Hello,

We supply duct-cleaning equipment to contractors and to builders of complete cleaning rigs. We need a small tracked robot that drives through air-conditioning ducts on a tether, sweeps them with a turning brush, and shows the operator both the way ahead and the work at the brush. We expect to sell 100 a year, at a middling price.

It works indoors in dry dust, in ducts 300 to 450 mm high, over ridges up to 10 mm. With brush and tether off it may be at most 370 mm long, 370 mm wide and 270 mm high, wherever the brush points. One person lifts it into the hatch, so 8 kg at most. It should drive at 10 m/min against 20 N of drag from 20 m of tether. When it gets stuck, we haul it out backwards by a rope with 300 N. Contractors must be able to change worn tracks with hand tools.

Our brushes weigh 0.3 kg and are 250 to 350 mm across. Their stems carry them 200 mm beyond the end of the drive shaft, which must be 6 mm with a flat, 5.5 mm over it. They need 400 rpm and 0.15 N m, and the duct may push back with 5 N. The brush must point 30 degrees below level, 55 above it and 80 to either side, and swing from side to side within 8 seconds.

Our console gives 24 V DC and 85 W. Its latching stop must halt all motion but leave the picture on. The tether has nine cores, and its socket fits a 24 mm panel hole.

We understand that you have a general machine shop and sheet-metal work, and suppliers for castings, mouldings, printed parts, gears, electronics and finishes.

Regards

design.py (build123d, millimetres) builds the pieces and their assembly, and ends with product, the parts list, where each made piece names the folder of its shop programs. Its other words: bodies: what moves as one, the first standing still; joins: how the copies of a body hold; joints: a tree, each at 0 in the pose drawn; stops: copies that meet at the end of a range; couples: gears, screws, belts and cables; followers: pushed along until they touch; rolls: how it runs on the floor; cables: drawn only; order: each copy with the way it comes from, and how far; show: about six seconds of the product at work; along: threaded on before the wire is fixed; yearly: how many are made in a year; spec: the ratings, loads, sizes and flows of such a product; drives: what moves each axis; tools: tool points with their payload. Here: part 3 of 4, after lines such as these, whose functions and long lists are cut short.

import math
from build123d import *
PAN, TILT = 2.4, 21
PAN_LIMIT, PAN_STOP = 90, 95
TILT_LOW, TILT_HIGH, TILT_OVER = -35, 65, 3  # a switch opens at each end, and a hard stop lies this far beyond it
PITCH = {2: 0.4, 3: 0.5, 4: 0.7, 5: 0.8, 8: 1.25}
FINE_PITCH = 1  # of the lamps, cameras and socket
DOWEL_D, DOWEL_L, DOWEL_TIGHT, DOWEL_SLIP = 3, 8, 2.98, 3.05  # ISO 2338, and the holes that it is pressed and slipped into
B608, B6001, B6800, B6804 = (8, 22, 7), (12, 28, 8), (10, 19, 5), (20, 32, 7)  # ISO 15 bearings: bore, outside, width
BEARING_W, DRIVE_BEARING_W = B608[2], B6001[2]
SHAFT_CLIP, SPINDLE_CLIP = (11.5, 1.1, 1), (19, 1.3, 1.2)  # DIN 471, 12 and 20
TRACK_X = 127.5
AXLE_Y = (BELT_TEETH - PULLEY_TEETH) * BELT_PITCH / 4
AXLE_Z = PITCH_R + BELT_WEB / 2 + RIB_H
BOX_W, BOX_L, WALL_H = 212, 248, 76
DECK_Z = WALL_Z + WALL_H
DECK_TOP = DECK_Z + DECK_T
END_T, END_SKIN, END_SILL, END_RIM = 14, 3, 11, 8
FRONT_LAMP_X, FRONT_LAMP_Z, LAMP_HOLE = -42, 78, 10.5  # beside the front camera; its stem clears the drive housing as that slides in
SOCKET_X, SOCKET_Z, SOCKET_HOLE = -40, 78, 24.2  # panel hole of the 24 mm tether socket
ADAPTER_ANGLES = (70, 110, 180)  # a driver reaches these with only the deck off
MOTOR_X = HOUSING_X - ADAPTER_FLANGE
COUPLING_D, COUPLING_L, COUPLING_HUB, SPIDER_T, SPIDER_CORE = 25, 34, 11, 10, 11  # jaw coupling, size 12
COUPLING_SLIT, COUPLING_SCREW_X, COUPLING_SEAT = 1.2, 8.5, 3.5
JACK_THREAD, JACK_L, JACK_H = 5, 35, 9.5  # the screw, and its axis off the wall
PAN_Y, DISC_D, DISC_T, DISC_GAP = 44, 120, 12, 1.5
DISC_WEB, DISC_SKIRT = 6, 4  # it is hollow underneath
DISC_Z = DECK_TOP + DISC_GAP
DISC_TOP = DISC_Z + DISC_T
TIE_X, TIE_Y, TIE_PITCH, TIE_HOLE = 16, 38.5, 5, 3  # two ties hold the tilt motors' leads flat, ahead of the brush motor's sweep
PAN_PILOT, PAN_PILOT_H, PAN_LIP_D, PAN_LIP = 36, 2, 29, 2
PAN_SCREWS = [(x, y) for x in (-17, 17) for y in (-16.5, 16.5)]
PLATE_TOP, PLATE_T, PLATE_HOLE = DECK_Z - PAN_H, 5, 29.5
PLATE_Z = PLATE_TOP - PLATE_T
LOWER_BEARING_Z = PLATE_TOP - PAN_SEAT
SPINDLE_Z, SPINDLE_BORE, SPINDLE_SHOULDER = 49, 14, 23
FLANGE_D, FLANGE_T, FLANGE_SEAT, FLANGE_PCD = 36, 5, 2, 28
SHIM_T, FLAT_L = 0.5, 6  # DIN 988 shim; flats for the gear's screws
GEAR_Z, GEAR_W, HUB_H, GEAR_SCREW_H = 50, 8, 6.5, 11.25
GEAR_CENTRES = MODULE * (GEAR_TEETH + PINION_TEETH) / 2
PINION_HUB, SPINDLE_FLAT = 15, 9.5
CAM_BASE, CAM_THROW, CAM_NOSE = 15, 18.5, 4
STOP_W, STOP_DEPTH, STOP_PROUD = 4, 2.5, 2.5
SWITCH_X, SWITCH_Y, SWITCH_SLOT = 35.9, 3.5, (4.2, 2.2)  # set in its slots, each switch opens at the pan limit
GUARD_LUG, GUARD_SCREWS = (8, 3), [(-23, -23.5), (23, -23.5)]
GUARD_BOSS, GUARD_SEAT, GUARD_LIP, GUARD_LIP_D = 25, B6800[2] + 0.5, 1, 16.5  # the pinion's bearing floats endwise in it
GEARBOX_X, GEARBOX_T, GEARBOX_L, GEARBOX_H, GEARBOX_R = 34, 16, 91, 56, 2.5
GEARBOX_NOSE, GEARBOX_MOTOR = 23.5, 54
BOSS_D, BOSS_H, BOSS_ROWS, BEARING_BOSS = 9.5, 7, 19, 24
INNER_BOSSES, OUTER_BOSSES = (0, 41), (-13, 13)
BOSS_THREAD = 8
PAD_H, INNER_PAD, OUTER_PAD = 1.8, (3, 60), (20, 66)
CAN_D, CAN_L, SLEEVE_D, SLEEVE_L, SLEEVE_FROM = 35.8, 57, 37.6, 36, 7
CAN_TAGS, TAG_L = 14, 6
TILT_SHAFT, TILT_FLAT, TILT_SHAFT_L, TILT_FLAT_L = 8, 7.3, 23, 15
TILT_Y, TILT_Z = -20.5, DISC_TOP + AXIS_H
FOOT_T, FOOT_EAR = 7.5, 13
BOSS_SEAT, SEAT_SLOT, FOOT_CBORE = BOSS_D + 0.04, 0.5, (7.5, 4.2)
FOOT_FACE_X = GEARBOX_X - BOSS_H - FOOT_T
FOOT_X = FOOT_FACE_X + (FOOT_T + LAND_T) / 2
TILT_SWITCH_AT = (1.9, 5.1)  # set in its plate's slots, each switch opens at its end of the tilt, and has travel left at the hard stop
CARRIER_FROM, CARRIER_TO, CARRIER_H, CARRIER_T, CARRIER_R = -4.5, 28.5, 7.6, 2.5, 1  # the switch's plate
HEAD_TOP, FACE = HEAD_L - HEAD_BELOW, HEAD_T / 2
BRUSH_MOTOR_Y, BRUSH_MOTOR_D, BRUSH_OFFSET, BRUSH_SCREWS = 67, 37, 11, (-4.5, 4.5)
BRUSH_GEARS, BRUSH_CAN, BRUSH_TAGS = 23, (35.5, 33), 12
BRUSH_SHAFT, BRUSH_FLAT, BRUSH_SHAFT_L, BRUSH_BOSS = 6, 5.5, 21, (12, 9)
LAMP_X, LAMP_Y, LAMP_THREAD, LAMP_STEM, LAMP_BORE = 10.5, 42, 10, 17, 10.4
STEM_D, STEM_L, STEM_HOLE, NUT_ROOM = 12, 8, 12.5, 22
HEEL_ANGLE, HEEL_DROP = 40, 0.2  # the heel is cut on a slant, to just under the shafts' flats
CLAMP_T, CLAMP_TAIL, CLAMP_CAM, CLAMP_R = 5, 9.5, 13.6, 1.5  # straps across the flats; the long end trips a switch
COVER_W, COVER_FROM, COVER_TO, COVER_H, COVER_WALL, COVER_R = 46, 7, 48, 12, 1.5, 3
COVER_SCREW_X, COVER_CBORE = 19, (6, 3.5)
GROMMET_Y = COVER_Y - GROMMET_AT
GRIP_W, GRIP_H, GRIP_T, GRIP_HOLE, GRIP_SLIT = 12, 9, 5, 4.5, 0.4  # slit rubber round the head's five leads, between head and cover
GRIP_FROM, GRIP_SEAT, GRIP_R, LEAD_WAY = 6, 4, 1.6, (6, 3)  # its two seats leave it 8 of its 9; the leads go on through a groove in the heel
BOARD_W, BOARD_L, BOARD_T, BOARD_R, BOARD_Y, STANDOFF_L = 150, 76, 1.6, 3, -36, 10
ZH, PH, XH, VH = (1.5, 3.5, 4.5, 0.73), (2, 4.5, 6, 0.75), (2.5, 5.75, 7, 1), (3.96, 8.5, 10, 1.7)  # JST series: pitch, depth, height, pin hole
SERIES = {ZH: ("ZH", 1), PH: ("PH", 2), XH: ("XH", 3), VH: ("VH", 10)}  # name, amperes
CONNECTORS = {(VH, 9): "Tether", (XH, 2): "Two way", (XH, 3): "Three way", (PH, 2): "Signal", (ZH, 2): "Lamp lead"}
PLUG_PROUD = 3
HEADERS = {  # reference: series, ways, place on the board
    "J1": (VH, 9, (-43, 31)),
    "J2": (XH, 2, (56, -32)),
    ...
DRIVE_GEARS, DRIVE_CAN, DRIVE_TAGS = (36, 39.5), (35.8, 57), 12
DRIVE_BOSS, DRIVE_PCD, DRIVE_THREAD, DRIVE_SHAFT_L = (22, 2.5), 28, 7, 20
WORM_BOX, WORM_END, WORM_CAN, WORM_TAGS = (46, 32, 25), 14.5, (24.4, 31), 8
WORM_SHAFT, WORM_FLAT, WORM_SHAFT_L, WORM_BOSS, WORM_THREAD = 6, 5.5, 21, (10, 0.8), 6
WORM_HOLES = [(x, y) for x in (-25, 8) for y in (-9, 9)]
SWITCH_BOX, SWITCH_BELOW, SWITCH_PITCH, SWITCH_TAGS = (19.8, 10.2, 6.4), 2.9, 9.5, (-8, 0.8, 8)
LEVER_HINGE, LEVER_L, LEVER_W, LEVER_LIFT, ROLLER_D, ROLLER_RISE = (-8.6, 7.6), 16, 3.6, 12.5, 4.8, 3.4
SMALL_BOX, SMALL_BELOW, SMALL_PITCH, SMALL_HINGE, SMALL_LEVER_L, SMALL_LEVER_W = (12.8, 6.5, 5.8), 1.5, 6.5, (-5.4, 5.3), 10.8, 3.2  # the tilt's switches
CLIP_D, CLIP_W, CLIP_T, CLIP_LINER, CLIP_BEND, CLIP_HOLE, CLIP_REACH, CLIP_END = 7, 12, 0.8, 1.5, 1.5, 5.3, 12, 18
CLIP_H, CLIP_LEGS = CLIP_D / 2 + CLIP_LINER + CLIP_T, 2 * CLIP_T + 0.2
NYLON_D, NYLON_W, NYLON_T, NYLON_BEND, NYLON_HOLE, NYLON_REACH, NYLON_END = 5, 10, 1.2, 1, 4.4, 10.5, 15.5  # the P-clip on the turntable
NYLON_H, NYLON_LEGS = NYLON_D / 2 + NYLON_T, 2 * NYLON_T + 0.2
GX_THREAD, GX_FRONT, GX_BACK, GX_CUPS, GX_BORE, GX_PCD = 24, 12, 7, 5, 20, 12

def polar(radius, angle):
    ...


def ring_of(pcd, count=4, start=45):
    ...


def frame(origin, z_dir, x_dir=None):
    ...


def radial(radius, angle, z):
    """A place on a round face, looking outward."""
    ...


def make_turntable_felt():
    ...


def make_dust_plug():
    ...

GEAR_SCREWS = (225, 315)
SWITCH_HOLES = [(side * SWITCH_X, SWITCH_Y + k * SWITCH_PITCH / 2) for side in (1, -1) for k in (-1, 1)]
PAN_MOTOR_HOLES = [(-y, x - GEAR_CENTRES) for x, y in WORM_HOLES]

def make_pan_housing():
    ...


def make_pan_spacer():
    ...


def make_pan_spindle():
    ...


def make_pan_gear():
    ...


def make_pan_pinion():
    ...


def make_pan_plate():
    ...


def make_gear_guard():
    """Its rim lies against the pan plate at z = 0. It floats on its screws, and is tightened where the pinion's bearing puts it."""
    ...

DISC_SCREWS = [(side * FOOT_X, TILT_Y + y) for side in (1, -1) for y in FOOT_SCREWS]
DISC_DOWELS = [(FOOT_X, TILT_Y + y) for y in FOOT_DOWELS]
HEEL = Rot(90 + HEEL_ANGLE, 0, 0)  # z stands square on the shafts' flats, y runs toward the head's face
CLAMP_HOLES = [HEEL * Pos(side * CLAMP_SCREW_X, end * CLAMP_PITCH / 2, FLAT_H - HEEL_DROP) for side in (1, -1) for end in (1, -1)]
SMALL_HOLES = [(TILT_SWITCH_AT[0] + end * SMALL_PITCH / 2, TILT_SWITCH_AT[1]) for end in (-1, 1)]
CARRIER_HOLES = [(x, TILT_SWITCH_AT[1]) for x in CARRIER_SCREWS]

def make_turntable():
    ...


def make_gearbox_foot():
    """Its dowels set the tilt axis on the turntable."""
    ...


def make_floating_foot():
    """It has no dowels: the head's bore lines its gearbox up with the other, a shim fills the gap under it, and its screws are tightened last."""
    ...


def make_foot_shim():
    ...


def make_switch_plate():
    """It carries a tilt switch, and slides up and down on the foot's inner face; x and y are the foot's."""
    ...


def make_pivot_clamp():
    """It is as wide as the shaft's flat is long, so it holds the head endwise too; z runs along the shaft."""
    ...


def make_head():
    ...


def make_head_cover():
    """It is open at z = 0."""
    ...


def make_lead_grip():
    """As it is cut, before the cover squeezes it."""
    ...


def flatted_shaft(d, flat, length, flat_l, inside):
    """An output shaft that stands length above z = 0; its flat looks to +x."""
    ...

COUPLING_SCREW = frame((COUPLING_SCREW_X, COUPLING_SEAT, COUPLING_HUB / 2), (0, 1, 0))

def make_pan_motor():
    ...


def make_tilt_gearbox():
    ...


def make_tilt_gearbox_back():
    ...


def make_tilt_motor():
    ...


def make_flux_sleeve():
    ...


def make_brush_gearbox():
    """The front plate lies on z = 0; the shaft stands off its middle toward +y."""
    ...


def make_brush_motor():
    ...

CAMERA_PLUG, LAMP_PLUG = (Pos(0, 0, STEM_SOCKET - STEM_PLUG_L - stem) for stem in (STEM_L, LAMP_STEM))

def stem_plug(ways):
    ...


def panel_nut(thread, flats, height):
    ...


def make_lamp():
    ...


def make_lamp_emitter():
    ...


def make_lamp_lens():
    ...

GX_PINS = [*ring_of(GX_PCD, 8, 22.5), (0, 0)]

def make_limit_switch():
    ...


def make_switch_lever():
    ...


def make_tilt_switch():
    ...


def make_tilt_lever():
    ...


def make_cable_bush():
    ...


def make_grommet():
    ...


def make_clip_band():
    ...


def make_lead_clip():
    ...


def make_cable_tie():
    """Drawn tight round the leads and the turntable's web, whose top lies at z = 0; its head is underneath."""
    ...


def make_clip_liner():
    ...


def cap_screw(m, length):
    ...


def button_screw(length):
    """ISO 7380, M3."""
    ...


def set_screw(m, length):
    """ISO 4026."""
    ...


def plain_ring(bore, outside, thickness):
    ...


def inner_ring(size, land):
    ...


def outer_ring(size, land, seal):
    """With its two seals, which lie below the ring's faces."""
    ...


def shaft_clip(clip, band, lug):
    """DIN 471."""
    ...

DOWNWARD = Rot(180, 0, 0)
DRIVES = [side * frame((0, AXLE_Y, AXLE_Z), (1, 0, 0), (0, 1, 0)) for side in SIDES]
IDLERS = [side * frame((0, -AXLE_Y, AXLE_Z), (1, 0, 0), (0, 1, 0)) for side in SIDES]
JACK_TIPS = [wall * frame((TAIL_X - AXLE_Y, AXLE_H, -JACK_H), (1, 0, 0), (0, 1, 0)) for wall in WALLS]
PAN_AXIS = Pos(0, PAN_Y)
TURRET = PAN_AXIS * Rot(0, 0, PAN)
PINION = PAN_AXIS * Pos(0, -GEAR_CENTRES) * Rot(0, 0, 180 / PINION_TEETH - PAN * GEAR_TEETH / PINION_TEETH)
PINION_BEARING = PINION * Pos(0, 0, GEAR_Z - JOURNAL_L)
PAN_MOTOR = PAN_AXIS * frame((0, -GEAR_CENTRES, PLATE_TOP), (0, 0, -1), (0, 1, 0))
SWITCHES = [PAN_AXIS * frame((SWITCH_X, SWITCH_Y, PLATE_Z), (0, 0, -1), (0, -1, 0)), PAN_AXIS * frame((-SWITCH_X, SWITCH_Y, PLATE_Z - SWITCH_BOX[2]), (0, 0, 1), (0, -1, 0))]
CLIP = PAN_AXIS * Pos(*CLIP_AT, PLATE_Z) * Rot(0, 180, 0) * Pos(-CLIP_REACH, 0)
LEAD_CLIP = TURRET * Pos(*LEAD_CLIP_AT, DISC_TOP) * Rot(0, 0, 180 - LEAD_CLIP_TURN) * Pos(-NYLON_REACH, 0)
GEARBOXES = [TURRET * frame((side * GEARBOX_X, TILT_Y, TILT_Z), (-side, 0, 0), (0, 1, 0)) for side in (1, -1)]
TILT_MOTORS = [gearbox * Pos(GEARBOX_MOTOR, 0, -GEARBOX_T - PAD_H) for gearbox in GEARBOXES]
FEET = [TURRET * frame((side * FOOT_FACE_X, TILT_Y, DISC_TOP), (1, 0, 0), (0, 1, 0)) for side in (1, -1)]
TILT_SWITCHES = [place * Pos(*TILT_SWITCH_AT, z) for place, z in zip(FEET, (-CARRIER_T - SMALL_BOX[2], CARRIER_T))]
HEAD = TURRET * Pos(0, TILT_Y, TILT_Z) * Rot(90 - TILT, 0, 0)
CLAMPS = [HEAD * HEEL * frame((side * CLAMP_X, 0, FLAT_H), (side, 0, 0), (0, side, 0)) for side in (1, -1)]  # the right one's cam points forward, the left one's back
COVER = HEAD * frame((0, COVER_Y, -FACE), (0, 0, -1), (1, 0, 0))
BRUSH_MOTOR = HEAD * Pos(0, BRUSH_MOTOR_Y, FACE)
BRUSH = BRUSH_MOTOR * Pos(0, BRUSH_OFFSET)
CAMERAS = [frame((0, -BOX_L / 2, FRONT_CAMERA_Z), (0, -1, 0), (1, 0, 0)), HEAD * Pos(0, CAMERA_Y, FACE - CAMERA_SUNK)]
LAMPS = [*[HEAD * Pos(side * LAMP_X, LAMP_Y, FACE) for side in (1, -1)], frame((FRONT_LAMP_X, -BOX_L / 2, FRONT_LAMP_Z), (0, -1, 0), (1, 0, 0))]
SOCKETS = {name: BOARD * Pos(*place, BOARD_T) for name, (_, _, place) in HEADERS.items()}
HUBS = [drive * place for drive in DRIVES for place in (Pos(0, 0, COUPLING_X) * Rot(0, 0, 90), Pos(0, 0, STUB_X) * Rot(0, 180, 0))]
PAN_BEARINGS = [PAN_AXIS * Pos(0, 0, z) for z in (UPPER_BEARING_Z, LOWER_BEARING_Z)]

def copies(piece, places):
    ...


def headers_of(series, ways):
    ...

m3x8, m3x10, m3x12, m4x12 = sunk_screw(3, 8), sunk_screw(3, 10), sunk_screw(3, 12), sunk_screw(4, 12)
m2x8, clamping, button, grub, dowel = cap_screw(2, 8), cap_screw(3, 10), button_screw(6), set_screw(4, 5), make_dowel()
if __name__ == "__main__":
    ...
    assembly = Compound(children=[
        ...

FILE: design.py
        PAN_AXIS * Pos(0, 0, PLATE_TOP) * make_pan_housing(),  # Pan housing-1
        *copies(m3x8, [PAN_AXIS * Pos(x, y, DECK_TOP) for x, y in PAN_SCREWS]),  # Pan housing screw
        *copies(inner_ring(B6804, 23.8), PAN_BEARINGS),  # Pan bearing inner ring
        *copies(outer_ring(B6804, 23.8, PAN_LIP_D), PAN_BEARINGS),  # Pan bearing outer ring
        PAN_BEARINGS[1] * Pos(0, 0, BEARING_W) * make_pan_spacer(),  # Pan spacer-1
        PAN_AXIS * Pos(0, 0, PLATE_Z) * make_pan_plate(),  # Pan plate-1
        *copies(m3x10, [PAN_AXIS * Pos(x, y, PLATE_Z) * DOWNWARD for x, y in PAN_SCREWS]),  # Pan plate screw
        PAN_MOTOR * make_pan_motor(),  # Pan motor-1
        *copies(m3x10, [PAN_AXIS * Pos(x, y, PLATE_Z) * DOWNWARD for x, y in PAN_MOTOR_HOLES]),  # Pan motor screw
        PINION * Pos(0, 0, PLATE_TOP) * DOWNWARD * flatted_shaft(WORM_SHAFT, WORM_FLAT, WORM_SHAFT_L, 15, 20),  # Pan motor shaft-1
        PINION * Pos(0, 0, GEAR_Z) * make_pan_pinion(),  # Pan pinion-1
        PINION * radial(WORM_FLAT - WORM_SHAFT / 2 + 5, 0, GEAR_Z + GEAR_SCREW_H) * grub,  # Pinion set screw-1
        *copies(make_limit_switch(), SWITCHES),  # Limit switch
        *copies(make_switch_lever(), SWITCHES),  # Switch lever
        *copies(cap_screw(2, 14), [PAN_AXIS * Pos(x, y, PLATE_Z - SWITCH_BOX[2]) * DOWNWARD for x, y in SWITCH_HOLES]),  # Switch screw
        *copies(panel_nut(2, 4, 1.6), [PAN_AXIS * Pos(x, y, PLATE_TOP) for x, y in SWITCH_HOLES]),  # Switch nut
        PAN_AXIS * Pos(0, 0, PLATE_Z) * make_gear_guard(),  # Gear guard-1
        PINION_BEARING * inner_ring(B6800, 12.9),  # Pinion bearing inner ring-1
        PINION_BEARING * outer_ring(B6800, 12.9, GUARD_LIP_D),  # Pinion bearing outer ring-1
        *copies(button_screw(8), [PAN_AXIS * Pos(x, y, PLATE_Z - GUARD_LUG[1]) * DOWNWARD for x, y in GUARD_SCREWS]),  # Guard screw
        CLIP * make_clip_band(),  # Loom clip-1
        CLIP * make_clip_liner(),  # Loom clip liner-1
        CLIP * Pos(CLIP_REACH, 0, CLIP_LEGS) * plain_ring(5.3, 10, 1),  # Clip washer-1
        CLIP * Pos(CLIP_REACH, 0, CLIP_LEGS + 1) * cap_screw(5, 8),  # Clip screw-1
        TURRET * make_pan_spindle(),  # Pan spindle-1
        TURRET * Pos(0, 0, LOWER_BEARING_Z - SHIM_T) * plain_ring(B6804[0], 28, SHIM_T),  # Shim-1
        TURRET * Pos(0, 0, LOWER_BEARING_Z - SHIM_T - SPINDLE_CLIP[2]) * shaft_clip(SPINDLE_CLIP, 2.6, 4),  # Spindle circlip-1
        TURRET * Pos(0, 0, GEAR_Z) * make_pan_gear(),  # Pan gear-1
        *copies(grub, [TURRET * radial(SPINDLE_FLAT + 5, angle, GEAR_Z + GEAR_SCREW_H) for angle in GEAR_SCREWS]),  # Gear set screw
        TURRET * Pos(0, CAM_THROW, GEAR_Z + GEAR_W + HUB_H + STOP_PROUD - DOWEL_L) * dowel,  # Stop pin-1
        TURRET * Pos(0, 0, DISC_Z) * make_turntable(),  # Turntable-1
        PAN_AXIS * Pos(0, 0, DECK_Z) * make_turntable_felt(),  # Turntable felt-1
        *copies(m3x8, [TURRET * Pos(x, y, DISC_TOP) for x, y in ring_of(FLANGE_PCD)]),  # Turntable screw
        TURRET * Pos(0, 0, DISC_TOP) * make_cable_bush(),  # Cable bush-1
        TURRET * Pos(0, 0, SPINDLE_Z + 2) * make_dust_plug(),  # Dust plug-1
        *copies(dowel, [TURRET * Pos(x, y, DISC_TOP - DOWEL_L / 2) for x, y in DISC_DOWELS]),  # Foot dowel
        FEET[0] * make_gearbox_foot(),  # Gearbox foot-1
        FEET[1] * make_floating_foot(),  # Floating foot-1
        TURRET * Pos(-FOOT_X, TILT_Y, DISC_TOP) * Rot(0, 0, 90) * make_foot_shim(),  # Foot shim-1
        *copies(cap_screw(4, 12), [TURRET * Pos(x, y, DISC_TOP - DISC_WEB) * DOWNWARD for x, y in DISC_SCREWS]),  # Foot screw
        LEAD_CLIP * make_lead_clip(),  # Lead clip-1
        LEAD_CLIP * Pos(NYLON_REACH, 0, -DISC_WEB) * DOWNWARD * cap_screw(4, 12),  # Lead clip screw-1
        LEAD_CLIP * Pos(NYLON_REACH, 0, NYLON_LEGS) * panel_nut(4, 7, 3.2),  # Lead clip nut-1
        *copies(make_cable_tie(), [TURRET * Pos(side * TIE_X, TIE_Y, DISC_TOP) for side in (1, -1)]),  # Cable tie

        *copies(make_switch_plate(), [place * Pos(0, 0, z) for place, z in zip(FEET, (-CARRIER_T, 0))]),  # Switch plate
        *copies(m2x8, [place * frame((x, y, -side * CARRIER_T), (0, 0, -side)) for place, side in zip(FEET, (1, -1)) for x, y in CARRIER_HOLES]),  # Switch plate screw
        *copies(make_tilt_switch(), TILT_SWITCHES),  # Tilt switch
        *copies(make_tilt_lever(), TILT_SWITCHES),  # Tilt lever
        *copies(m2x8, [place * frame((x, y, -side * (CARRIER_T + SMALL_BOX[2])), (0, 0, -side)) for place, side in zip(FEET, (1, -1)) for x, y in SMALL_HOLES]),  # Tilt switch screw
        *copies(make_tilt_gearbox(), GEARBOXES),  # Tilt gearbox
        *copies(make_tilt_gearbox_back(), [gearbox * Pos(0, 0, -GEARBOX_T) * DOWNWARD for gearbox in GEARBOXES]),  # Tilt gearbox back
        *copies(cap_screw(4, 10), [gearbox * Pos(x, side * BOSS_ROWS, BOSS_H + FOOT_T - FOOT_CBORE[1]) for gearbox, side in zip(GEARBOXES, (1, -1)) for x in INNER_BOSSES]),  # Gearbox screw
        *copies(make_tilt_motor(), TILT_MOTORS),  # Tilt motor
        *copies(make_flux_sleeve(), [motor * Pos(0, 0, -SLEEVE_FROM) for motor in TILT_MOTORS]),  # Flux sleeve
        *copies(flatted_shaft(TILT_SHAFT - 0.02, TILT_FLAT, TILT_SHAFT_L, TILT_FLAT_L, BOSS_H + GEARBOX_T - 0.1), [HEAD * HEEL * frame((side * (GEARBOX_X - BOSS_H), 0, 0), (-side, 0, 0), (0, 0, 1)) for side in (1, -1)]),  # Tilt shaft
        HEAD * make_head(),  # Head-1
        *copies(make_pivot_clamp(), CLAMPS),  # Pivot clamp
        *copies(clamping, [HEAD * hole * Pos(0, 0, HEEL_DROP + CLAMP_T) for hole in CLAMP_HOLES]),  # Pivot clamp screw
        BRUSH_MOTOR * make_brush_gearbox(),  # Brush gearbox-1
        BRUSH_MOTOR * Pos(0, 0, -BRUSH_GEARS) * make_brush_motor(),  # Brush motor-1
        BRUSH * Rot(0, 0, -90) * flatted_shaft(BRUSH_SHAFT, BRUSH_FLAT, BRUSH_SHAFT_L, 12, 9.9),  # Brush shaft-1
        *copies(set_screw(4, 6), [HEAD * frame((0, BRUSH_MOTOR_Y + BRUSH_MOTOR_D / 2 + 6, z), (0, 1, 0)) for z in BRUSH_SCREWS]),  # Brush motor set screw
        *copies(make_lamp(), LAMPS),  # Lamp
        *copies(make_lamp_emitter(), [lamp * Pos(0, 0, 1) for lamp in LAMPS]),  # Lamp emitter
        *copies(make_lamp_lens(), [lamp * Pos(0, 0, 3) for lamp in LAMPS]),  # Lamp lens
        *copies(stem_plug(2), [lamp * LAMP_PLUG for lamp in LAMPS]),  # Lamp plug
        LAMPS[2] * Pos(0, 0, -END_SKIN) * DOWNWARD * panel_nut(LAMP_THREAD, 14, 3),  # Lamp nut-1
        HEAD * frame((0, GRIP_FROM, -FACE), (0, 1, 0), (1, 0, 0)) * make_lead_grip(),  # Lead grip-1
        COVER * make_head_cover(),  # Head cover-1
        COVER * Pos(0, GROMMET_Y, COVER_H) * make_grommet(),  # Grommet-1
        *copies(cap_screw(3, 14), [COVER * Pos(side * COVER_SCREW_X, 0, COVER_H - COVER_CBORE[1]) for side in (1, -1)]),  # Cover screw
    ])


# ======== Product


def point(place, *xyz):
    return [round(v, 3) for v in (place * Pos(*(xyz or (0, 0, 0)))).position]


def way(place, *xyz):
    return [round(v, 5) for v in (place * Pos(*(xyz or (0, 0, 1)))).position - place.position]


def named(name, *numbers):
    return [f"{name}-{n}" for n in numbers]


def made(name, material, finish, **more):
    return {name: {"folder": name.lower().replace(" ", "_"), "material": material, "finish": finish, **more}}


def unit(bought, material, finish, grams, **more):
    return {"bought": bought, "material": material, "finish": finish, "grams": grams, **more}


def thread(male, d, pitch, start, end):
    return {"male": male, "d": d, "pitch": pitch, "from": list(start), "to": list(end)}


def tapped(m, holes, top, depth):
    return [thread(False, m, PITCH[m], (x, y, top), (x, y, top - depth)) for x, y in holes]


def connector(series, ways, grams):
    name, amperes = SERIES[series]
    bought = f"JST {name} connector, {ways} ways, keyed header and plug, {amperes} A"
    return {f"{CONNECTORS[series, ways]} {part}": unit(bought, "PA6", "white plastic", grams) for part in ("header", "plug")}


PLATE, BAR, STEEL, SHEET, STAINLESS, BLUE = "aluminium 5052-H32", "aluminium 6061-T6", "steel C45", "mild steel S235", "stainless steel 303", "#0aa8e6 anodised aluminium"
DRIVE_UNIT = "planetary gear motor 36 mm, 24 V 0.8 A, 139:1, 37 rpm, 3 N m"
PAN_UNIT = "worm gear motor 24 V 0.15 A, 10 rpm, 1 N m, 46 x 32, shaft 6 x 21"
TILT_UNIT = "flat spur gear motor 91 x 56, 24 V 0.4 A, 709:1, 5 rpm, 4 N m"
BRUSH_UNIT = "spur gear motor 37 mm, 24 V 0.7 A, 19:1, 450 rpm, 0.2 N m"
CAMERA_UNIT = "colour video camera 28 mm, 12 V 0.1 A, M12 stem with nut and socket"
LAMP_UNIT = "LED spot lamp 18 mm, 12 V 1.5 W, M10 stem with socket"
SOCKET_UNIT = "keyed aviation connector, 24 mm panel socket, 9 pins, 24 V 7 A"
SWITCH_UNIT = "roller lever microswitch 20 x 10, gold contacts, 0.1 A, solder tags"
SMALL_SWITCH_UNIT = "sealed roller lever microswitch 13 x 6, IP67, 0.1 A, with a moulded two-core cable"
COUPLING_UNIT = "jaw coupling 25 x 34, 9 N m, clamp hubs with flatted bores 8 / 7"
CLIP_UNIT = "P-clip 7 mm, band 12 wide, rubber-lined steel, M5"
# Set screws, clamp screws, pulley screws, switch screws and nuts, lamps and the pull eye are fitted with medium thread locker
SCREWS = {
    "ISO10642 M3x8": ("Deck screw", "Adapter screw", "Pan housing screw", "Turntable screw"),
    "ISO10642 M3x10": ("Pan plate screw", "Pan motor screw"),
    "ISO10642 M3x12": ("Housing screw",),
    "ISO10642 M4x12": ("Wall screw", "Jack block screw"),
    "ISO7380 M3x6": ("Standoff screw", "Board screw"),
    "ISO7380 M3x8": ("Floor screw", "Guard screw"),
    "ISO7380 M3x14": ("Drive motor screw",),
    "ISO4762 M2x8": ("Tilt switch screw", "Switch plate screw"),
    "ISO4762 M2x14": ("Switch screw",),
    "ISO4032 M2": ("Switch nut",),
    "ISO4032 M4": ("Lead clip nut",),
    "ISO4032 M5": ("Jack nut",),
    "ISO4017 M5x35": ("Jack screw",),
    "ISO7089 M5": ("Clip washer",),
    "ISO7089 M8": ("Axle washer",),
    "ISO4762 M3x10": ("Pivot clamp screw", "Coupling screw"),
    "ISO4762 M3x14": ("Cover screw",),
    "ISO4762 M4x10": ("Gearbox screw",),
    "ISO4762 M4x12": ("Foot screw", "Lead clip screw"),
    "ISO4762 M5x8": ("Clip screw",),
    "ISO4762 M5x10": ("Pulley screw",),
    "ISO4026 M4x5": ("Pinion set screw", "Gear set screw"),
    "ISO4026 M4x6": ("Brush motor set screw",),
    "ISO7040 M8": ("Axle nut",),
    "ISO2338 3x8": ("Stop pin", "Foot dowel"),
    "BEARING 608": ("Track bearing inner ring", "Track bearing outer ring"),
    "BEARING 6001": ("Drive bearing inner ring", "Drive bearing outer ring"),
    "BEARING 6800": ("Pinion bearing inner ring", "Pinion bearing outer ring"),
    "BEARING 6804": ("Pan bearing inner ring", "Pan bearing outer ring"),
}

PIECES = {
    **made("Deck", PLATE, BLUE), **made("Floor", PLATE, BLUE),
    **made("Side wall", BAR, BLUE), **made("Front wall", BAR, BLUE), **made("Rear wall", BAR, BLUE),
    **made("Drive pulley", BAR, "aluminium"), **made("Idler pulley", BAR, "aluminium"),
    **made("Drive shaft", STEEL, "zinc steel"), **made("Shaft spacer", BAR, "aluminium"),
    **made("Drive housing", BAR, "aluminium"), **made("Motor adapter", BAR, "aluminium"),
    **made("Bearing spacer", STAINLESS, "stainless steel"), **made("Axle block", BAR, BLUE),
    **made("Idler axle", "alloy steel 42CrMo4", "zinc steel"), **made("Axle collar", STAINLESS, "stainless steel"),
    **made("Shaft felt", "felt", "grey felt"), **made("Turntable felt", "felt", "grey felt"), **made("Dust plug", "foam", "black foam"),
    **made("Pan housing", BAR, "aluminium"), **made("Pan spacer", BAR, "aluminium"), **made("Pan plate", BAR, "aluminium"),
    **made("Pan spindle", STAINLESS, "stainless steel"),
    **made("Pan gear", STEEL, "blackened steel"), **made("Pan pinion", STEEL, "blackened steel"),
    **made("Turntable", BAR, BLUE), **made("Gearbox foot", BAR, BLUE), **made("Head", BAR, BLUE), **made("Head cover", BAR, BLUE),
    **made("Control board", "FR4", "green plastic"),
    **made("Floating foot", BAR, BLUE), **made("Pivot clamp", STEEL, "zinc steel"), **made("Slot washer", SHEET, "zinc steel"),
    **made("Jack block", BAR, "aluminium"), **made("Switch plate", SHEET, "zinc steel"), **made("Foot shim", "stainless steel 304", "stainless steel"),
    **made("Gear guard", BAR, "aluminium"), **made("Lead grip", "rubber", "black rubber"),
    **{name: {"bought": size, "finish": "stainless steel"} for size, names in SCREWS.items() for name in names},
    "Track belt": unit("double-sided timing belt DL, 74 teeth, 40 wide, with K6 V-guide", "rubber", "black rubber", 95),
    "Drive motor": unit(DRIVE_UNIT, "steel and zinc", "zinc steel", 397, threads=tapped(3, ring_of(DRIVE_PCD), 0, DRIVE_THREAD)),
    "Drive motor shaft": unit(DRIVE_UNIT, "steel C45", "steel", 11),
    "Coupling": unit(COUPLING_UNIT, "aluminium", "aluminium", 14,
                     threads=[thread(False, 3, PITCH[3], *[(COUPLING_SCREW_X, y, COUPLING_HUB / 2) for y in (-COUPLING_SLIT / 2, -COUPLING_SCREW_X)])]),
    "Coupling spider": unit(COUPLING_UNIT, "TPU", "red plastic", 3.4),
    "Pan motor": unit(PAN_UNIT, "zinc alloy", "zinc alloy", 147, threads=tapped(3, WORM_HOLES, 0, WORM_THREAD)),
    "Pan motor shaft": unit(PAN_UNIT, "steel", "steel", 9),
    "Tilt gearbox": unit(TILT_UNIT, "zinc alloy", "#a4abb6 zinc alloy", 150, threads=tapped(4, [(x, row * BOSS_ROWS) for x in INNER_BOSSES for row in (-1, 1)], BOSS_H, BOSS_THREAD)),
    "Tilt gearbox back": unit(TILT_UNIT, "zinc alloy", "#a4abb6 zinc alloy", 140),
    "Tilt motor": unit(TILT_UNIT, "steel", "zinc steel", 190),
    "Flux sleeve": unit(TILT_UNIT, "steel", "#9fb0bd paint", 29),
    "Tilt shaft": unit(TILT_UNIT, "steel", "steel", 18),
    "Brush gearbox": unit(BRUSH_UNIT, "steel", "nickel", 85),
    "Brush motor": unit(BRUSH_UNIT, "steel", "#a8a66a zinc steel", 105),
    "Brush shaft": unit(BRUSH_UNIT, "steel", "steel", 7),
    "Camera": unit(CAMERA_UNIT, "aluminium", "#101014 paint", 28, threads=[thread(True, STEM_D, FINE_PITCH, (0, 0, 0), (0, 0, -STEM_L))]),
    "Camera window": unit(CAMERA_UNIT, "glass", "clear", 1.6),
    "Camera nut": unit("panel nut M12 x 1, 15 across flats", "brass", "nickel", 2, threads=[thread(False, STEM_D, FINE_PITCH, (0, 0, 0), (0, 0, 3))]),
    "Lamp": unit(LAMP_UNIT, "aluminium", "#101014 paint", 5, threads=[thread(True, LAMP_THREAD, FINE_PITCH, (0, 0, 0), (0, 0, -LAMP_STEM))]),
    "Lamp emitter": unit(LAMP_UNIT, "silicone", "#e6e69a plastic", 0.3),
    "Lamp lens": unit(LAMP_UNIT, "acrylic", "clear", 0.4),
    "Lamp nut": unit("panel nut M10 x 1, 14 across flats", "brass", "nickel", 2.3, threads=[thread(False, LAMP_THREAD, FINE_PITCH, (0, 0, 0), (0, 0, 3))]),
    "Tether socket": unit(SOCKET_UNIT, "zinc alloy, nickel plated", "nickel", 19.5, threads=[thread(True, GX_THREAD, FINE_PITCH, (0, 0, 0), (0, 0, GX_FRONT))]),
    "Socket nut": unit("panel nut M24 x 1, 27 across flats", "brass, nickel plated", "nickel", 2.4, threads=[thread(False, GX_THREAD, FINE_PITCH, (0, 0, 0), (0, 0, 2))]),
    "Pull eye": unit("eye bolt M5 x 10, stainless A2", "stainless steel 304", "stainless steel", 8, threads=[thread(True, 5, PITCH[5], (0, 0, 0), (0, 0, -10))]),
    "Limit switch": unit(SWITCH_UNIT, "pbt", "black plastic", 1.6),
    "Switch lever": unit(SWITCH_UNIT, "stainless steel 301", "stainless steel", 0.25),
    "Tilt switch": unit(SMALL_SWITCH_UNIT, "pbt", "black plastic", 0.6),
    "Tilt lever": unit(SMALL_SWITCH_UNIT, "stainless steel 301", "stainless steel", 0.2),
    "Camera plug": unit("keyed crimp plug, 1.25 mm pitch, 3 ways, 1 A", "PA6", "white plastic", 0.07),
    "Lamp plug": unit("keyed crimp plug, 1.25 mm pitch, 2 ways, 1 A", "PA6", "white plastic", 0.06),
    "Standoff": unit("brass board spacer M3 x 10, tapped through", "brass", "brass", 1.7, threads=[thread(False, 3, PITCH[3], (0, 0, z), (0, 0, STANDOFF_L / 2)) for z in (0, STANDOFF_L)]),
    "Key": unit("parallel key DIN6885 A 4 x 4 x 20, steel C45", "steel C45", "bright steel", 2.4),
    "Pulley washer": unit("heavy washer DIN 7349 M5, 5.3 x 15 x 2, zinc steel", "steel", "zinc steel", 2.4),
    "Axle pin": unit("slotted spring pin ISO 8752 2 x 16, heavy duty, 2.82 kN", "spring steel", "oiled spring steel", 0.24, flexible=True),
    "Loom clip": unit(CLIP_UNIT, "zinc steel", "zinc steel", 4.7),
    "Loom clip liner": unit(CLIP_UNIT, "rubber", "black rubber", 0.8, flexible=True),
    "Lead clip": unit("nylon P-clip 5 mm, 10 wide, M4, black", "PA6", "black plastic", 0.6, flexible=True),
    "Cable tie": unit("cable tie 2.5 x 100, nylon, 80 N", "PA6", "black plastic", 0.2, flexible=True),
    "Bore circlip": unit("bore circlip DIN 472 22 x 1, groove 23 x 1.1", "spring steel", "blackened spring steel", 1),
    "Housing circlip": unit("bore circlip DIN 472 28 x 1.2, groove 29.4 x 1.3", "spring steel", "blackened spring steel", 1.8),
    "Shaft circlip": unit("shaft circlip DIN 471 12 x 1, groove 11.5 x 1.1", "spring steel", "blackened spring steel", 0.5),
    "Spindle circlip": unit("shaft circlip DIN 471 20 x 1.2, groove 19 x 1.3", "spring steel", "blackened spring steel", 1.3),
    "Shim": unit("shim ring 20 x 28 x 0.5, steel, DIN 988", "steel strip, cold rolled", "steel", 1.2),
    "Cable bush": unit("nylon cable bush for a 16 mm hole", "PA6", "black plastic", 0.5),
    "Grommet": unit("rubber grommet for a 6 mm hole, 6 x 4, 1.5 mm panel", "rubber", "black rubber", 0.23),
    **connector(VH, 9, 1.8), **connector(XH, 2, 0.4), **connector(XH, 3, 0.6), **connector(PH, 2, 0.15), **connector(ZH, 2, 0.07),
}


def track_bodies(k, side):
    drive = [*(f"{name}-{k}" for name in ("Drive shaft", "Drive motor shaft", "Coupling spider", "Key", "Drive pulley", "Pulley washer", "Pulley screw", "Shaft spacer", "Shaft circlip")),
             *(f"{name}-{n}" for name in ("Coupling", "Coupling screw", "Drive bearing inner ring") for n in (2 * k - 1, 2 * k))]
    idler = [f"Idler pulley-{k}", f"Bore circlip-{k}", *named("Track bearing outer ring", 2 * k - 1, 2 * k)]
    return {f"{side} drive": drive, f"{side} idler": idler, f"{side} lever": [f"Switch lever-{k}"]}


def each(count, *names):
    return [f"{name}-{n + 1}" for name in names for n in range(count)]


BODIES = {
    "chassis": ["Floor-1"], **track_bodies(1, "right"), **track_bodies(2, "left"),
    "pinion": each(1, "Pan pinion", "Pan motor shaft", "Pinion set screw", "Pinion bearing inner ring"),
    "turret": [*each(1, "Turntable", "Cable bush", "Dust plug", "Pan spindle", "Shim", "Spindle circlip", "Pan gear", "Stop pin", "Gearbox foot", "Floating foot"),
               *each(1, "Foot shim", "Lead clip", "Lead clip screw", "Lead clip nut"), *each(2, "Cable tie", "Switch plate"),
               *each(2, "Pan bearing inner ring", "Gear set screw", "Foot dowel", "Tilt gearbox", "Tilt gearbox back", "Tilt motor", "Flux sleeve", "Tilt switch"),
               *each(4, "Turntable screw", "Foot screw", "Gearbox screw", "Tilt switch screw", "Switch plate screw")],
    "low lever": ["Tilt lever-1"], "high lever": ["Tilt lever-2"],
    "head": [*each(1, "Head", "Brush gearbox", "Brush motor", "Head cover", "Grommet", "Lead grip"), "Camera-2", "Camera window-2", "Camera nut-2", "Camera plug-2",
             *each(2, "Tilt shaft", "Brush motor set screw", "Lamp", "Lamp emitter", "Lamp lens", "Lamp plug", "Cover screw", "Pivot clamp"), *each(4, "Pivot clamp screw")],
    "brush": ["Brush shaft-1"],
}
HEADER_COPIES = [each(len(headers_of(*kind)), f"{name} header") for kind, name in CONNECTORS.items()]
JOINS = [
    *[[f"Drive bearing outer ring-{n}", f"Drive housing-{(n + 1) // 2}", "press"] for n in (1, 2, 3, 4)],
    *[[f"Drive bearing inner ring-{n}", f"Drive shaft-{(n + 1) // 2}", "press"] for n in (1, 2, 3, 4)],
    *[[f"Track bearing outer ring-{n}", f"Idler pulley-{(n + 1) // 2}", "press"] for n in (1, 2, 3, 4)],
    *[[f"{clip}-{k}", f"{seat}-{k}", "snap"] for clip, seat in (("Housing circlip", "Drive housing"), ("Shaft circlip", "Drive shaft"), ("Bore circlip", "Idler pulley")) for k in (1, 2)],
    *[[f"Coupling-{2 * k - n}", f"{shaft}-{k}", "clamp"] for n, shaft in enumerate(("Drive shaft", "Drive motor shaft")) for k in (1, 2)],
    *[[f"Axle pin-{k}", f"Idler axle-{k}", "press"] for k in (1, 2)],
    *[[f"Pan bearing outer ring-{k}", "Pan housing-1", "press"] for k in (1, 2)], ["Pinion bearing inner ring-1", "Pan pinion-1", "press"],
    ["Spindle circlip-1", "Pan spindle-1", "snap"], ["Stop pin-1", "Pan gear-1", "press"],
    *[[f"Camera window-{k}", f"Camera-{k}", "glue"] for k in (1, 2)], *[[f"Lamp lens-{k}", f"Lamp-{k}", "press"] for k in (1, 2, 3)],
    ["Cable bush-1", "Turntable-1", "press"], ["Dust plug-1", "Pan spindle-1", "press"], ["Turntable felt-1", "Pan housing-1", "glue"],
    *[[dowel, "Turntable-1", "press"] for dowel in each(2, "Foot dowel")], *[[tie, "Turntable-1", "tie"] for tie in each(2, "Cable tie")],
    *[[header, "Control board-1", "solder"] for headers in HEADER_COPIES for header in headers],
]


def hinge(name, on, place, axis, **more):
    return {"name": name, "type": "hinge", "on": on, "moves": more.pop("moves", name), "at": point(place), "axis": axis, **more}


JOINTS = [
    *[hinge(f"{side} {wheel}", "chassis", place * Pos(0, 0, TRACK_X), [1, 0, 0]) for wheel, places in (("drive", DRIVES), ("idler", IDLERS)) for side, place in zip(("right", "left"), places)],
    hinge("pan", "chassis", TURRET * Pos(0, 0, DECK_Z), [0, 0, 1], moves="turret", range=[-PAN_LIMIT - PAN, PAN_LIMIT - PAN]),
    hinge("pinion", "chassis", PAN_MOTOR, [0, 0, 1]),
    hinge("tilt", "turret", HEAD, way(HEAD, -1, 0, 0), moves="head", range=[TILT_LOW - TILT, TILT_HIGH - TILT]),
    hinge("brush", "head", BRUSH, way(BRUSH)),
    *[hinge(f"{side} lever", "chassis", switch * Pos(*LEVER_HINGE, SWITCH_BOX[2] / 2), way(switch, 0, 0, -1), range=[0, 12]) for side, switch in zip(("right", "left"), SWITCHES)],
    *[hinge(f"{end} lever", "turret", switch * Pos(*SMALL_HINGE, SMALL_BOX[2] / 2), way(switch, 0, 0, -1), range=[0, 10.5]) for end, switch in zip(("low", "high"), TILT_SWITCHES)],
]


def put(names, source=None, travel=25, **more):
    step = {"put": [names] if isinstance(names, str) else names, **more}
    return {**step, "from": source, "travel": travel} if source else step


def bearing(kind, n):
    return [f"{kind} bearing inner ring-{n}", f"{kind} bearing outer ring-{n}"]


ABOVE, BELOW = [0, 0, 1], [0, 0, -1]


def side_groups(k):
    """The motor, the drive, the wall that carries them, the jack and the idler of one side."""
    drive = DRIVES[k - 1]
    out, inward, fours = way(drive), way(drive, 0, 0, -1), range(4 * k - 3, 4 * k + 1)
    return [
        {"group": f"motor {k}", "steps": [
            put([f"Drive motor-{k}", f"Drive motor shaft-{k}"]), put(f"Motor adapter-{k}", out), put(named("Drive motor screw", *fours), out),
            put(f"Coupling-{2 * k - 1}", out), put(f"Coupling screw-{2 * k - 1}", way(HUBS[2 * k - 2] * COUPLING_SCREW)), put(f"Coupling spider-{k}", out)]},
        {"group": f"hub {k}", "steps": [put(f"Coupling-{2 * k}"), put(f"Coupling screw-{2 * k}", ABOVE)]},
        {"group": f"drive {k}", "steps": [
            put(f"Drive housing-{k}"), put(bearing("Drive", 2 * k - 1), inward, 80), put(f"Shaft spacer-{k}", inward, 75), put(bearing("Drive", 2 * k), inward, 60),
            put(f"Housing circlip-{k}", inward, 50), put(f"Drive shaft-{k}", out, 55), put(f"Shaft circlip-{k}", inward, 50), put(f"@hub {k}", inward, 50),
            put(f"@motor {k}", inward, 40), *[put(f"Adapter screw-{3 * k - 2 + n}", way(drive, *polar(1, angle), 0)) for n, angle in enumerate(ADAPTER_ANGLES)]]},
        {"group": f"jack {k}", "steps": [put(f"Jack screw-{k}"), put(f"Jack nut-{k}", way(JACK_TIPS[k - 1], 0, 0, -1), JACK_L)]},
        {"group": f"side {k}", "steps": [
            put(f"Side wall-{k}"), put(f"Shaft felt-{k}", inward), put(f"@drive {k}", inward, 45), put(named("Housing screw", *fours), out),
            put(f"Slot washer-{k}", inward), put(f"Idler axle-{k}", inward, 75), put(f"Axle collar-{k}", out, 65), put(f"Axle pin-{k}", ABOVE),
            put(f"Jack block-{k}", inward), put(named("Jack block screw", 2 * k - 1, 2 * k), out), put(f"@jack {k}", way(JACK_TIPS[k - 1]), JACK_L)]},
        {"group": f"idler {k}", "steps": [
            put(f"Idler pulley-{k}"), put(bearing("Track", 2 * k - 1), out, 45), put(f"Bearing spacer-{2 * k - 1}", out, 35), put(bearing("Track", 2 * k), out),
            put(f"Bore circlip-{k}", out)]},
    ]


def side_steps(k):
    out = way(DRIVES[k - 1])
    return [
        put(f"@side {k}", out, 200), put(named("Wall screw", *range(4 * k - 3, 4 * k + 1)), out),
        put(f"Key-{k}", way(DRIVES[k - 1], 1, 0, 0), 10), put(f"Drive pulley-{k}", out, 40), put(f"Pulley washer-{k}", out), put(f"Pulley screw-{k}", out),
        put(f"@idler {k}", out, 65), put(f"Bearing spacer-{2 * k}", out, 35), put(f"Axle washer-{k}", out), put(f"Axle block-{k}", out), put(f"Axle nut-{k}", out),
        # The belt goes on slack, with the idler slid in. With the axle nut snug, the jack screw draws it to 250 N: 8 N then sinks the upper run by 3.
        # The axle nut is tightened to 15 N m (9.4 kN), and the jack screw locked by its nut.
        put(f"Track belt-{k}", in_place="wound"),
    ]


def gearbox_groups(k, foot_name):
    """A tilt gearbox on its foot, and that side's switch on its plate."""
    inward = way(GEARBOXES[k - 1])
    parts = [f"{name}-{k}" for name in ("Tilt gearbox", "Tilt gearbox back", "Tilt motor", "Flux sleeve", "Tilt shaft")]
    return [
        {"group": f"gearbox {k}", "steps": [put(parts), put(f"{foot_name}-1", inward), put(named("Gearbox screw", 2 * k - 1, 2 * k), inward)]},
        {"group": f"switch {k}", "steps": [
            put(f"Switch plate-{k}"), put([f"Tilt switch-{k}", f"Tilt lever-{k}"], inward), put(named("Tilt switch screw", 2 * k - 1, 2 * k), inward)]},
    ]


def plugs(*references):
    """The step that seats the plugs of these headers, from above in the open box."""
    kinds = {name: HEADERS[name][:2] for name in references}
    return put([f"{CONNECTORS[kind]} plug-{headers_of(*kind).index(name) + 1}" for name, kind in kinds.items()], ABOVE, WALL_H)


AHEAD, BEHIND = way(HEAD), way(HEAD, 0, 0, -1)
ORDER = [
    {"group": "front", "steps": [put("Front wall-1"), put(["Camera-1", "Camera window-1"], [0, -1, 0]), put("Camera nut-1", [0, 1, 0]), put("Camera plug-1", [0, 1, 0]),
        put(["Lamp-3", "Lamp emitter-3", "Lamp lens-3"], [0, -1, 0]), put("Lamp nut-1", [0, 1, 0]), put("Lamp plug-3", [0, 1, 0])]},
    {"group": "rear", "steps": [put("Rear wall-1"), put("Tether socket-1", [0, -1, 0]), put("Socket nut-1", [0, 1, 0]), put("Pull eye-1", [0, 1, 0])]},
    *side_groups(1), *side_groups(2),
    {"group": "board", "steps": [put("Control board-1"), *[put(headers, ABOVE) for headers in HEADER_COPIES]]},
    {"group": "cover", "steps": [put("Head cover-1"), put("Grommet-1", BEHIND)]},
    {"group": "gear", "steps": [put("Pan gear-1"), put("Stop pin-1", ABOVE)]},
    {"group": "pinion", "steps": [put("Pan pinion-1"), put(bearing("Pinion", 1), BELOW)]},
    {"group": "head", "steps": [
        put("Head-1"), put(each(1, "Brush gearbox", "Brush motor", "Brush shaft"), BEHIND, 50), put(each(2, "Brush motor set screw"), way(HEAD, 0, 1, 0)),
        put(["Camera-2", "Camera window-2"], AHEAD), put("Camera nut-2", BEHIND), *[put([f"Lamp-{k}", f"Lamp emitter-{k}", f"Lamp lens-{k}"], AHEAD) for k in (1, 2)],
        put(["Camera plug-2", *each(2, "Lamp plug")], BEHIND), put("Lead grip-1", BEHIND), put("@cover", BEHIND, 50), put(each(2, "Cover screw"), BEHIND)]},
    *gearbox_groups(1, "Gearbox foot"), *gearbox_groups(2, "Floating foot"),
    {"group": "disc", "steps": [
        put("Pan spindle-1"), put("Turntable-1", ABOVE), put(each(4, "Turntable screw"), ABOVE), put("Cable bush-1", ABOVE), put(each(2, "Foot dowel"), ABOVE)]},
    {"group": "turret", "steps": [
        put("@head"), put("@gearbox 1", way(HEAD, 1, 0, 0), 30), put("@gearbox 2", way(HEAD, -1, 0, 0), 30),
        put(each(2, "Pivot clamp"), way(HEAD * HEEL, 0, 1, 0), 30), put(each(4, "Pivot clamp screw"), way(HEAD * HEEL)),
        *[step for k in (1, 2) for step in (put(f"@switch {k}", BELOW), put(named("Switch plate screw", 2 * k - 1, 2 * k), way(GEARBOXES[k - 1]), 12))],
        put("@disc", BELOW), put(named("Foot screw", 1, 2), BELOW), put("Foot shim-1", way(TURRET, 0, 1, 0), 85), put(named("Foot screw", 3, 4), BELOW),
        # The head's leads are laid in their clip with 52 left free up to the grip; then all nine go down the spindle
        put("Lead clip-1", way(TURRET, 0, 1, 0), 50), put("Lead clip screw-1", BELOW), put("Lead clip nut-1", path=[[0, 0, 5], point(Rot(0, 0, PAN), 0, 50, 0)]),
        put(each(2, "Cable tie"), in_place="tied"), put("Dust plug-1", BELOW)]},
    {"group": "pan drive", "steps": [
        put("Pan plate-1"), put(each(1, "Pan motor", "Pan motor shaft"), ABOVE), put(each(4, "Pan motor screw"), BELOW),
        *[put([f"Limit switch-{k}", f"Switch lever-{k}"], BELOW) for k in (1, 2)], put(each(4, "Switch screw"), BELOW), put(each(4, "Switch nut"), ABOVE)]},
    {"group": "deck", "steps": [
        put("Pan housing-1"), put(bearing("Pan", 1), BELOW, 30), put("Pan spacer-1", BELOW), put(bearing("Pan", 2), BELOW), put("Turntable felt-1", ABOVE),
        put("Deck-1", ABOVE), put(each(4, "Pan housing screw"), ABOVE), put("@turret", ABOVE, 60), put("Shim-1", BELOW), put("Spindle circlip-1", BELOW),
        put("@pan drive", BELOW, 50), put(each(4, "Pan plate screw"), BELOW), put("@gear", BELOW),
        *[put(f"Gear set screw-{n + 1}", way(TURRET, *polar(1, angle), 0)) for n, angle in enumerate(GEAR_SCREWS)],
        put("@pinion", BELOW), put("Pinion set screw-1", way(PINION, 1, 0, 0)), put("Gear guard-1", BELOW), put(each(2, "Guard screw"), BELOW),
        put(each(1, "Loom clip", "Loom clip liner"), BELOW), put("Clip washer-1", BELOW), put("Clip screw-1", BELOW)]},  # the clip is closed round all fifteen leads of the deck
    put("Floor-1"), put(each(6, "Standoff"), ABOVE), put(each(6, "Standoff screw"), BELOW), put("@board", ABOVE), put(each(6, "Board screw"), ABOVE),
    put("@front", ABOVE), put("@rear", ABOVE), put(each(8, "Floor screw"), BELOW),
    *side_steps(2), *side_steps(1), plugs("J1", "J2", "J3", "J8", "J15"),
    plugs("J4", "J5", "J6", "J7", "J9", "J10", "J11", "J12", "J13", "J14"),  # the loom reaches these with the deck held on edge over the right side wall
    put("@deck", ABOVE, 60), put(each(8, "Deck screw"), ABOVE),
]

FRAMES = {"chassis": Location(), "turret": TURRET, "head": HEAD}
RED, BLACK, GREY = "#8c1c24 rubber", "black rubber", "grey rubber"
DOWN_WAY = (0, 0, -1)


def on(body, *spots):
    """Stations of a lead, placed in the assembly; a spot is x, y, z and perhaps a direction, in that body's own frame."""
    return [(body, Vector(point(FRAMES[body], *spot[:3])), Vector(way(FRAMES[body], *spot[3])) if len(spot) > 3 else None) for spot in spots]


def headed(stations):
    """Each station with its direction; one that has none takes it from its neighbours."""
    mean = lambda k: (stations[k][1] - stations[k - 1][1]).normalized() + (stations[k + 1][1] - stations[k][1]).normalized()
    return [(body, at, (heading or mean(k)).normalized()) for k, (body, at, heading) in enumerate(stations)]


def lead(d, finish, *runs):
    stations = headed([station for run in runs for station in run])
    return {"d": d, "finish": finish, "through": [[body, [round(v, 2) for v in at], [round(v, 3) for v in heading]] for body, at, heading in stations]}


def strand(middle, place):
    """One lead of a bundle: it keeps its place beside the bundle's middle, counted from the turret's right at the first station."""
    stations, side = [], Vector(way(TURRET, 1, 0, 0))
    for body, at, heading in headed(middle):
        if stations:
            before = stations[-1][2]
            side -= (before + heading) * (side.dot(heading) / (1 + before.dot(heading)))
        stations.append((body, at + side * place[0] + side.cross(heading) * place[1], heading))
    return stations


def through(clip, height, width, toward):
    """The two mouths of a P-clip, as spots of the chassis."""
    return [(*point(clip, 0, end * toward * width / 2, height), way(clip, 0, toward, 0)) for end in (-1, 1)]


def plug(name, pin):
    """A lead's end in that way of a plug."""
    series, ways, _ = HEADERS[name]
    return on("chassis", (*point(SOCKETS[name], (pin - (ways + 1) / 2) * series[0], 0, series[2] + PLUG_PROUD), DOWN_WAY))


def down_spindle(place, header, pin):
    """One of the turret's nine leads, from the cable bush to its plug."""
    return [*strand(LOOM, LOOM_PLACES[place]), *fan_out(header, pin)]


def in_loom(place, header, pin):
    """One of the pan drive's six leads, from the loom's clip to its plug."""
    return [*strand(LOOM, LOOM_PLACES[place])[AT_CLIP:], *fan_out(header, pin)]


def fan_out(header, pin):
    """From the end of the loom's slack loop, over the board and down into a plug."""
    end = plug(header, pin)
    x, y, _ = end[0][1]
    if y < LOOM_END[1] + 20:
        bow = [(x + 12, y - 1 - pin, 62)] if x < LOOM_END[0] - 15 else []
    else:
        bow = [((x + LOOM_END[0]) / 2, y - 22, 72 - abs(x - LOOM_END[0]) / 4)] if y > BOARD_Y else [(x - 10, y - 7, 62)]
    return [*on("chassis", *bow), *end]


def across_tilt(place):
    """One of the head's five leads: through the grip, round the rolling loop, through the turntable's clip and back to the bush."""
    return strand(TILT_LOOP, TILT_PLACES[place])


def tied(y, z, *sides):
    """A tilt motor's lead under the ties, going left."""
    return on("turret", *[(side * TIE_X, TIE_Y + y, DISC_TOP + z, (-1, 0, 0)) for side in sides])


def tether_lead(pin, cup, d, finish):
    """From a solder cup to J1, round the left of all that hangs from the deck."""
    (dx, dz), x = GX_PINS[cup], plug("J1", pin)[0][1].X
    bundle = [(middle - 0.7 * dx, y, SOCKET_Z + 0.7 * dz) for middle, y in ((-48, 88), (-60, 66), (-62, 38))]
    return lead(d, finish, on("chassis", (SOCKET_X - dx, CUPS_Y, SOCKET_Z + dz, (0, -1, 0)), *bundle, (0.5 * x - 31, 12, 72 + 0.5 * dz)), plug("J1", pin))


# The head's leads roll in one loop under the pivot, between the two pivot clamps: its radius stays over 8, and the brush motor never comes near it
TILT_LOOP = [
    *on("head", *[(0, y, -FACE, (0, -1, 0)) for y in (GRIP_FROM + GRIP_T, GRIP_FROM)]),
    *on("turret", (4, -5, 118, (0.25, 0.95, -0.3))),
    *[("turret", at, heading) for _, at, heading in on("chassis", *through(LEAD_CLIP, NYLON_H, NYLON_W, -1))],
    *on("turret", (3.5, 35.5, 120, (-1, 0, 0.3)), (-6.5, 27, 122.5, (-0.15, -1, 0.1)), (-4.5, 11, 122.5, (0.1, -1, -0.2))),
]
TILT_PLACES = [(0, -1.3), (1.65, 0.1), (-1.65, 0.1), (0.8, 1.55), (-0.8, 1.55)]
# The deck's loom: down the spindle, round a loop that takes the twist of the pan, through the clip, and round a slack loop that lets the deck stand on edge
LOOM_END, AT_CLIP = (42, -80, 80), 6
LOOM = [
    *on("turret", (-3, 1, DISC_TOP, DOWN_WAY), (0, 0, DECK_Z - 10, DOWN_WAY), (0, 0, SPINDLE_Z - 1, DOWN_WAY)),
    *on("chassis", (13, 52, 31), (39, 66, 32), (54, 54, 49), *through(CLIP, CLIP_H, CLIP_W + 2.4, -1)),
    *on("chassis", (57, -12, 68), (75, -45, 80), (76, -80, 82), (59, -98, 82), (*LOOM_END, (0, 1, -0.3))),
]
LOOM_PLACES = [*ring_of(4.5, 8, 0), (0, 0), *ring_of(6.4, 8, 22.5)]
TAG_X = GEARBOX_X + GEARBOX_T + PAD_H + CAN_L + TAG_L - 2
FRONT_TAG, REAR_TAG = TILT_Y + GEARBOX_MOTOR - CAN_TAGS, TILT_Y + GEARBOX_MOTOR + CAN_TAGS
BRUSH_TAG_Z = FACE - BRUSH_GEARS - BRUSH_CAN[1] - TAG_L + 2
DRIVE_TAG_X = DRIVE_GEARS[1] + DRIVE_CAN[1] + TAG_L - 1 - MOTOR_X
PAN_TAG = (PAN_Y - GEAR_CENTRES + WORM_END - WORM_BOX[0] - WORM_CAN[1] - TAG_L, PLATE_TOP + WORM_BOX[2] / 2)
SWITCH_TAG_X, SWITCH_Z = SWITCH_X + SWITCH_BELOW + TAG_L, PLATE_Z - SWITCH_BOX[2] / 2
CUPS_Y = BOX_L / 2 - END_SKIN - GX_BACK - GX_CUPS
GROMMET_Z = -FACE - COVER_H

SMALL_END = (FOOT_FACE_X - CARRIER_T - SMALL_BOX[2] / 2, TILT_Y + TILT_SWITCH_AT[0] + SMALL_BOX[0] / 2, DISC_TOP + TILT_SWITCH_AT[1])

# Rails, all from the console through the tether socket and J1:
#   24 V motors, 3.3 A with all at rated load, 6.3 A at the bridges' limits, held to 3.1 A by the controller, fuse F1 7 A, on two pins; the console's latching stop button cuts this rail only.
#   24 V logic, 0.4 A, fuse F2 1 A; it feeds 12 V 1 A from U8 (cameras, lamps, gold-contact video relay) and 5 V 1 A from U7 (controller, RS-485 link, video driver).
# The video leaves by U10 on a balanced pair of its own, so the drop in the tether's returns doesn't reach it.
# Loads, each on a DRV8251A bridge that limits it to its peak torque, reports its current to the controller, and shorts it to brake:
#   left track U2, J2, 1.5 A; right track U3, J3, 1.5 A; pan U4, J4, 0.25 A; both tilt motors U5, J5, 1 A; brush U6, J6, 2 A.
#   Both inputs of each track's bridge are on timer outputs, so both tracks chop between drive and brake whichever way they turn.
#   Pan and tilt have one timer output each; the brush is only switched and reversed, and its current limit starts it.
#   The controller cuts a motor that stays at its limit for 0.5 s, or over its rated current for 10 s, until the operator lets go.
#   When the motors' currents add up to more than 3.1 A, it stops the pan, then turns both tracks down, if need be to a stop.
#   Head camera J7; chassis camera J8; head lamps (switched by Q1, 0.125 A each) J11 and J12;
#   front lamp (switched by Q2, 0.125 A) J15, lit in place of the head's two while the chassis camera's picture shows.
#   Limit switches, all closed at rest: pan J9 and J10, tilt J13 and J14. An open one brakes its axis and bars that way.
# The three-core cables of the cameras and the two-core cables of the lamps and tilt switches are each drawn whole up to their plug
CABLES = [
    # tether socket: two motor cores, logic supply, two returns, the data pair and the video pair
    *[tether_lead(pin, *core) for pin, core in enumerate([(7, 2.4, RED), (0, 2.4, RED), (6, 1.8, RED), (1, 2.4, BLACK), (8, 2.4, BLACK),
                                                          (5, 1.4, GREY), (4, 1.4, GREY), (2, 1.4, GREY), (3, 1.4, GREY)], 1)],
    # track motors
    lead(1.8, RED, on("chassis", (DRIVE_TAG_X, DRIVE_TAGS - AXLE_Y, AXLE_Z, (0, 1, 0.3)), (75, -75, 55), (65, -69, 55)), plug("J2", 2)),
    lead(1.8, BLACK, on("chassis", (DRIVE_TAG_X, -DRIVE_TAGS - AXLE_Y, AXLE_Z, (0, 0.2, 1)), (83, -102, 63), (80, -83, 63), (64, -71, 59)), plug("J2", 1)),
    lead(1.8, RED, on("chassis", (-DRIVE_TAG_X, AXLE_Y - DRIVE_TAGS, AXLE_Z, (0, -1, 0)), (-79, 70, 50), (-78, 0, 52), (-63, -56, 55)), plug("J3", 2)),
    lead(1.8, BLACK, on("chassis", (-DRIVE_TAG_X, AXLE_Y + DRIVE_TAGS, AXLE_Z, (0, -0.2, 1)), (-83, 102, 63), (-81, 80, 60), (-80.5, 56, 53), (-80.5, 0, 52), (-66, -57, 55)), plug("J3", 1)),
    # pan motor and limit switches: their leads join the loom behind its clip, the left switch's round the back of the pan housing
    *[lead(1.4, finish, on("chassis", (side * WORM_TAGS, *PAN_TAG, (0, -1, 0)), (15 + side * 2, -69 + side * 2, 82), (25 - side, -52, 81), (28 - side, 4, 78), (38 - side, 33, 77),
                           (48 - side, 40, 68)), in_loom(place, "J4", pin))
      for side, finish, place, pin in ((1, RED, 9, 2), (-1, BLACK, 10, 1))],
    *[lead(1.2, GREY, on("chassis", (SWITCH_TAG_X, PAN_Y + SWITCH_Y + tag, SWITCH_Z, (1, 0, 0)), (50, PAN_Y + tag - 1, SWITCH_Z, (0, -1, 0))), in_loom(place, "J9", pin))
      for tag, place, pin in ((SWITCH_TAGS[0], 11, 1), (SWITCH_TAGS[2], 12, 2))],
    *[lead(1.2, GREY, on("chassis", (-SWITCH_TAG_X, PAN_Y + SWITCH_Y + tag, SWITCH_Z, (-1, 0, 0)), (-53 + 1.5 * pin, 53 + tag, 62), (-44 + pin, 76 - pin, 68), (-22, 78 - 1.5 * pin, 77),
                         (22, 78 - 1.5 * pin, 77), (48 - pin, 66, 70), (53 - pin, 46, 63)), in_loom(place, "J10", pin))
      for tag, place, pin in ((SWITCH_TAGS[0], 13, 1), (SWITCH_TAGS[2], 14, 2))],
    # chassis camera: a three-core cable with a screened video core
    lead(2.5, BLACK, on("chassis", (*point(CAMERAS[0] * CAMERA_PLUG), (0, 1, 0)), (2, -100, 72), (26, -72, 60), (42, -24, 56)), plug("J8", 2)),
    # front lamp: over the drive housing and down to the board
    lead(1.6, BLACK, on("chassis", (*point(LAMPS[2] * LAMP_PLUG), (0, 1, 0)), (FRONT_LAMP_X, -84, 72)), plug("J15", 1.5)),
    # tilt motors: the right one is fed; they face each other, so the links to the left one cross from front tag to rear tag
    lead(1.8, BLACK, on("turret", (TAG_X, FRONT_TAG, TILT_Z, (0, -0.3, 1)), (103, 17, 157.5), (88, 26.5, 162.5), (76, 38.5, 163.5), (59, 49.5, 161.5), (46, 54, 159.5), (33, 52.5, 151),
                        (27, 47, 133), (24, 39, 119)), tied(-0.9, 2.7, 1), on("turret", (0, 37, 114.8), (-12, 28, 115), (-11.5, 11, 121)), down_spindle(4, "J5", 2)),
    lead(1.8, BLACK, on("turret", (TAG_X, REAR_TAG, TILT_Z, (-0.2, 1, 0)), (102, 57, 143.5), (75, 62, 146.5), (46, 69, 149.5), (30, 67.5, 145), (26, 56, 130), (25, 43, 118)),
         tied(0.9, 2.7, 1), on("turret", (-1, 38.8, 114.8), (-14, 29, 114), (-13.5, 10.5, 121)), down_spindle(6, "J5", 1)),
    lead(1.8, RED, on("turret", (TAG_X + 1.8, FRONT_TAG, TILT_Z, (0, -0.3, 1)), (103, 15, 158.5), (88, 24.5, 163.5), (76, 36.5, 165), (59, 48, 163), (46, 52, 160.5), (34, 50.5, 152),
                      (29, 46, 132), (26, 39, 117)), tied(-0.9, 0.9, 1, -1),
         on("turret", (-27, 44, 114), (-38, 51.5, 117), (-70, 53, 127), (-100, 55, 139), (-TAG_X, REAR_TAG, TILT_Z, (-0.3, -1, 0)))),
    lead(1.8, BLACK, on("turret", (TAG_X + 1.8, REAR_TAG, TILT_Z, (0, 0.3, -1)), (102, 51, 127), (60, 53, 122), (37, 51.5, 116), (26, 43.5, 113.5)), tied(0.9, 0.9, 1, -1),
         on("turret", (-24, 43, 118), (-26, 52, 132), (-28, 57, 144), (-38, 58.5, 153.5), (-53, 57, 159.5), (-76, 46.5, 163.5), (-97, 36, 163.5), (-114, 27, 157),
            (-TAG_X, FRONT_TAG, TILT_Z, (0, -0.2, -1)))),
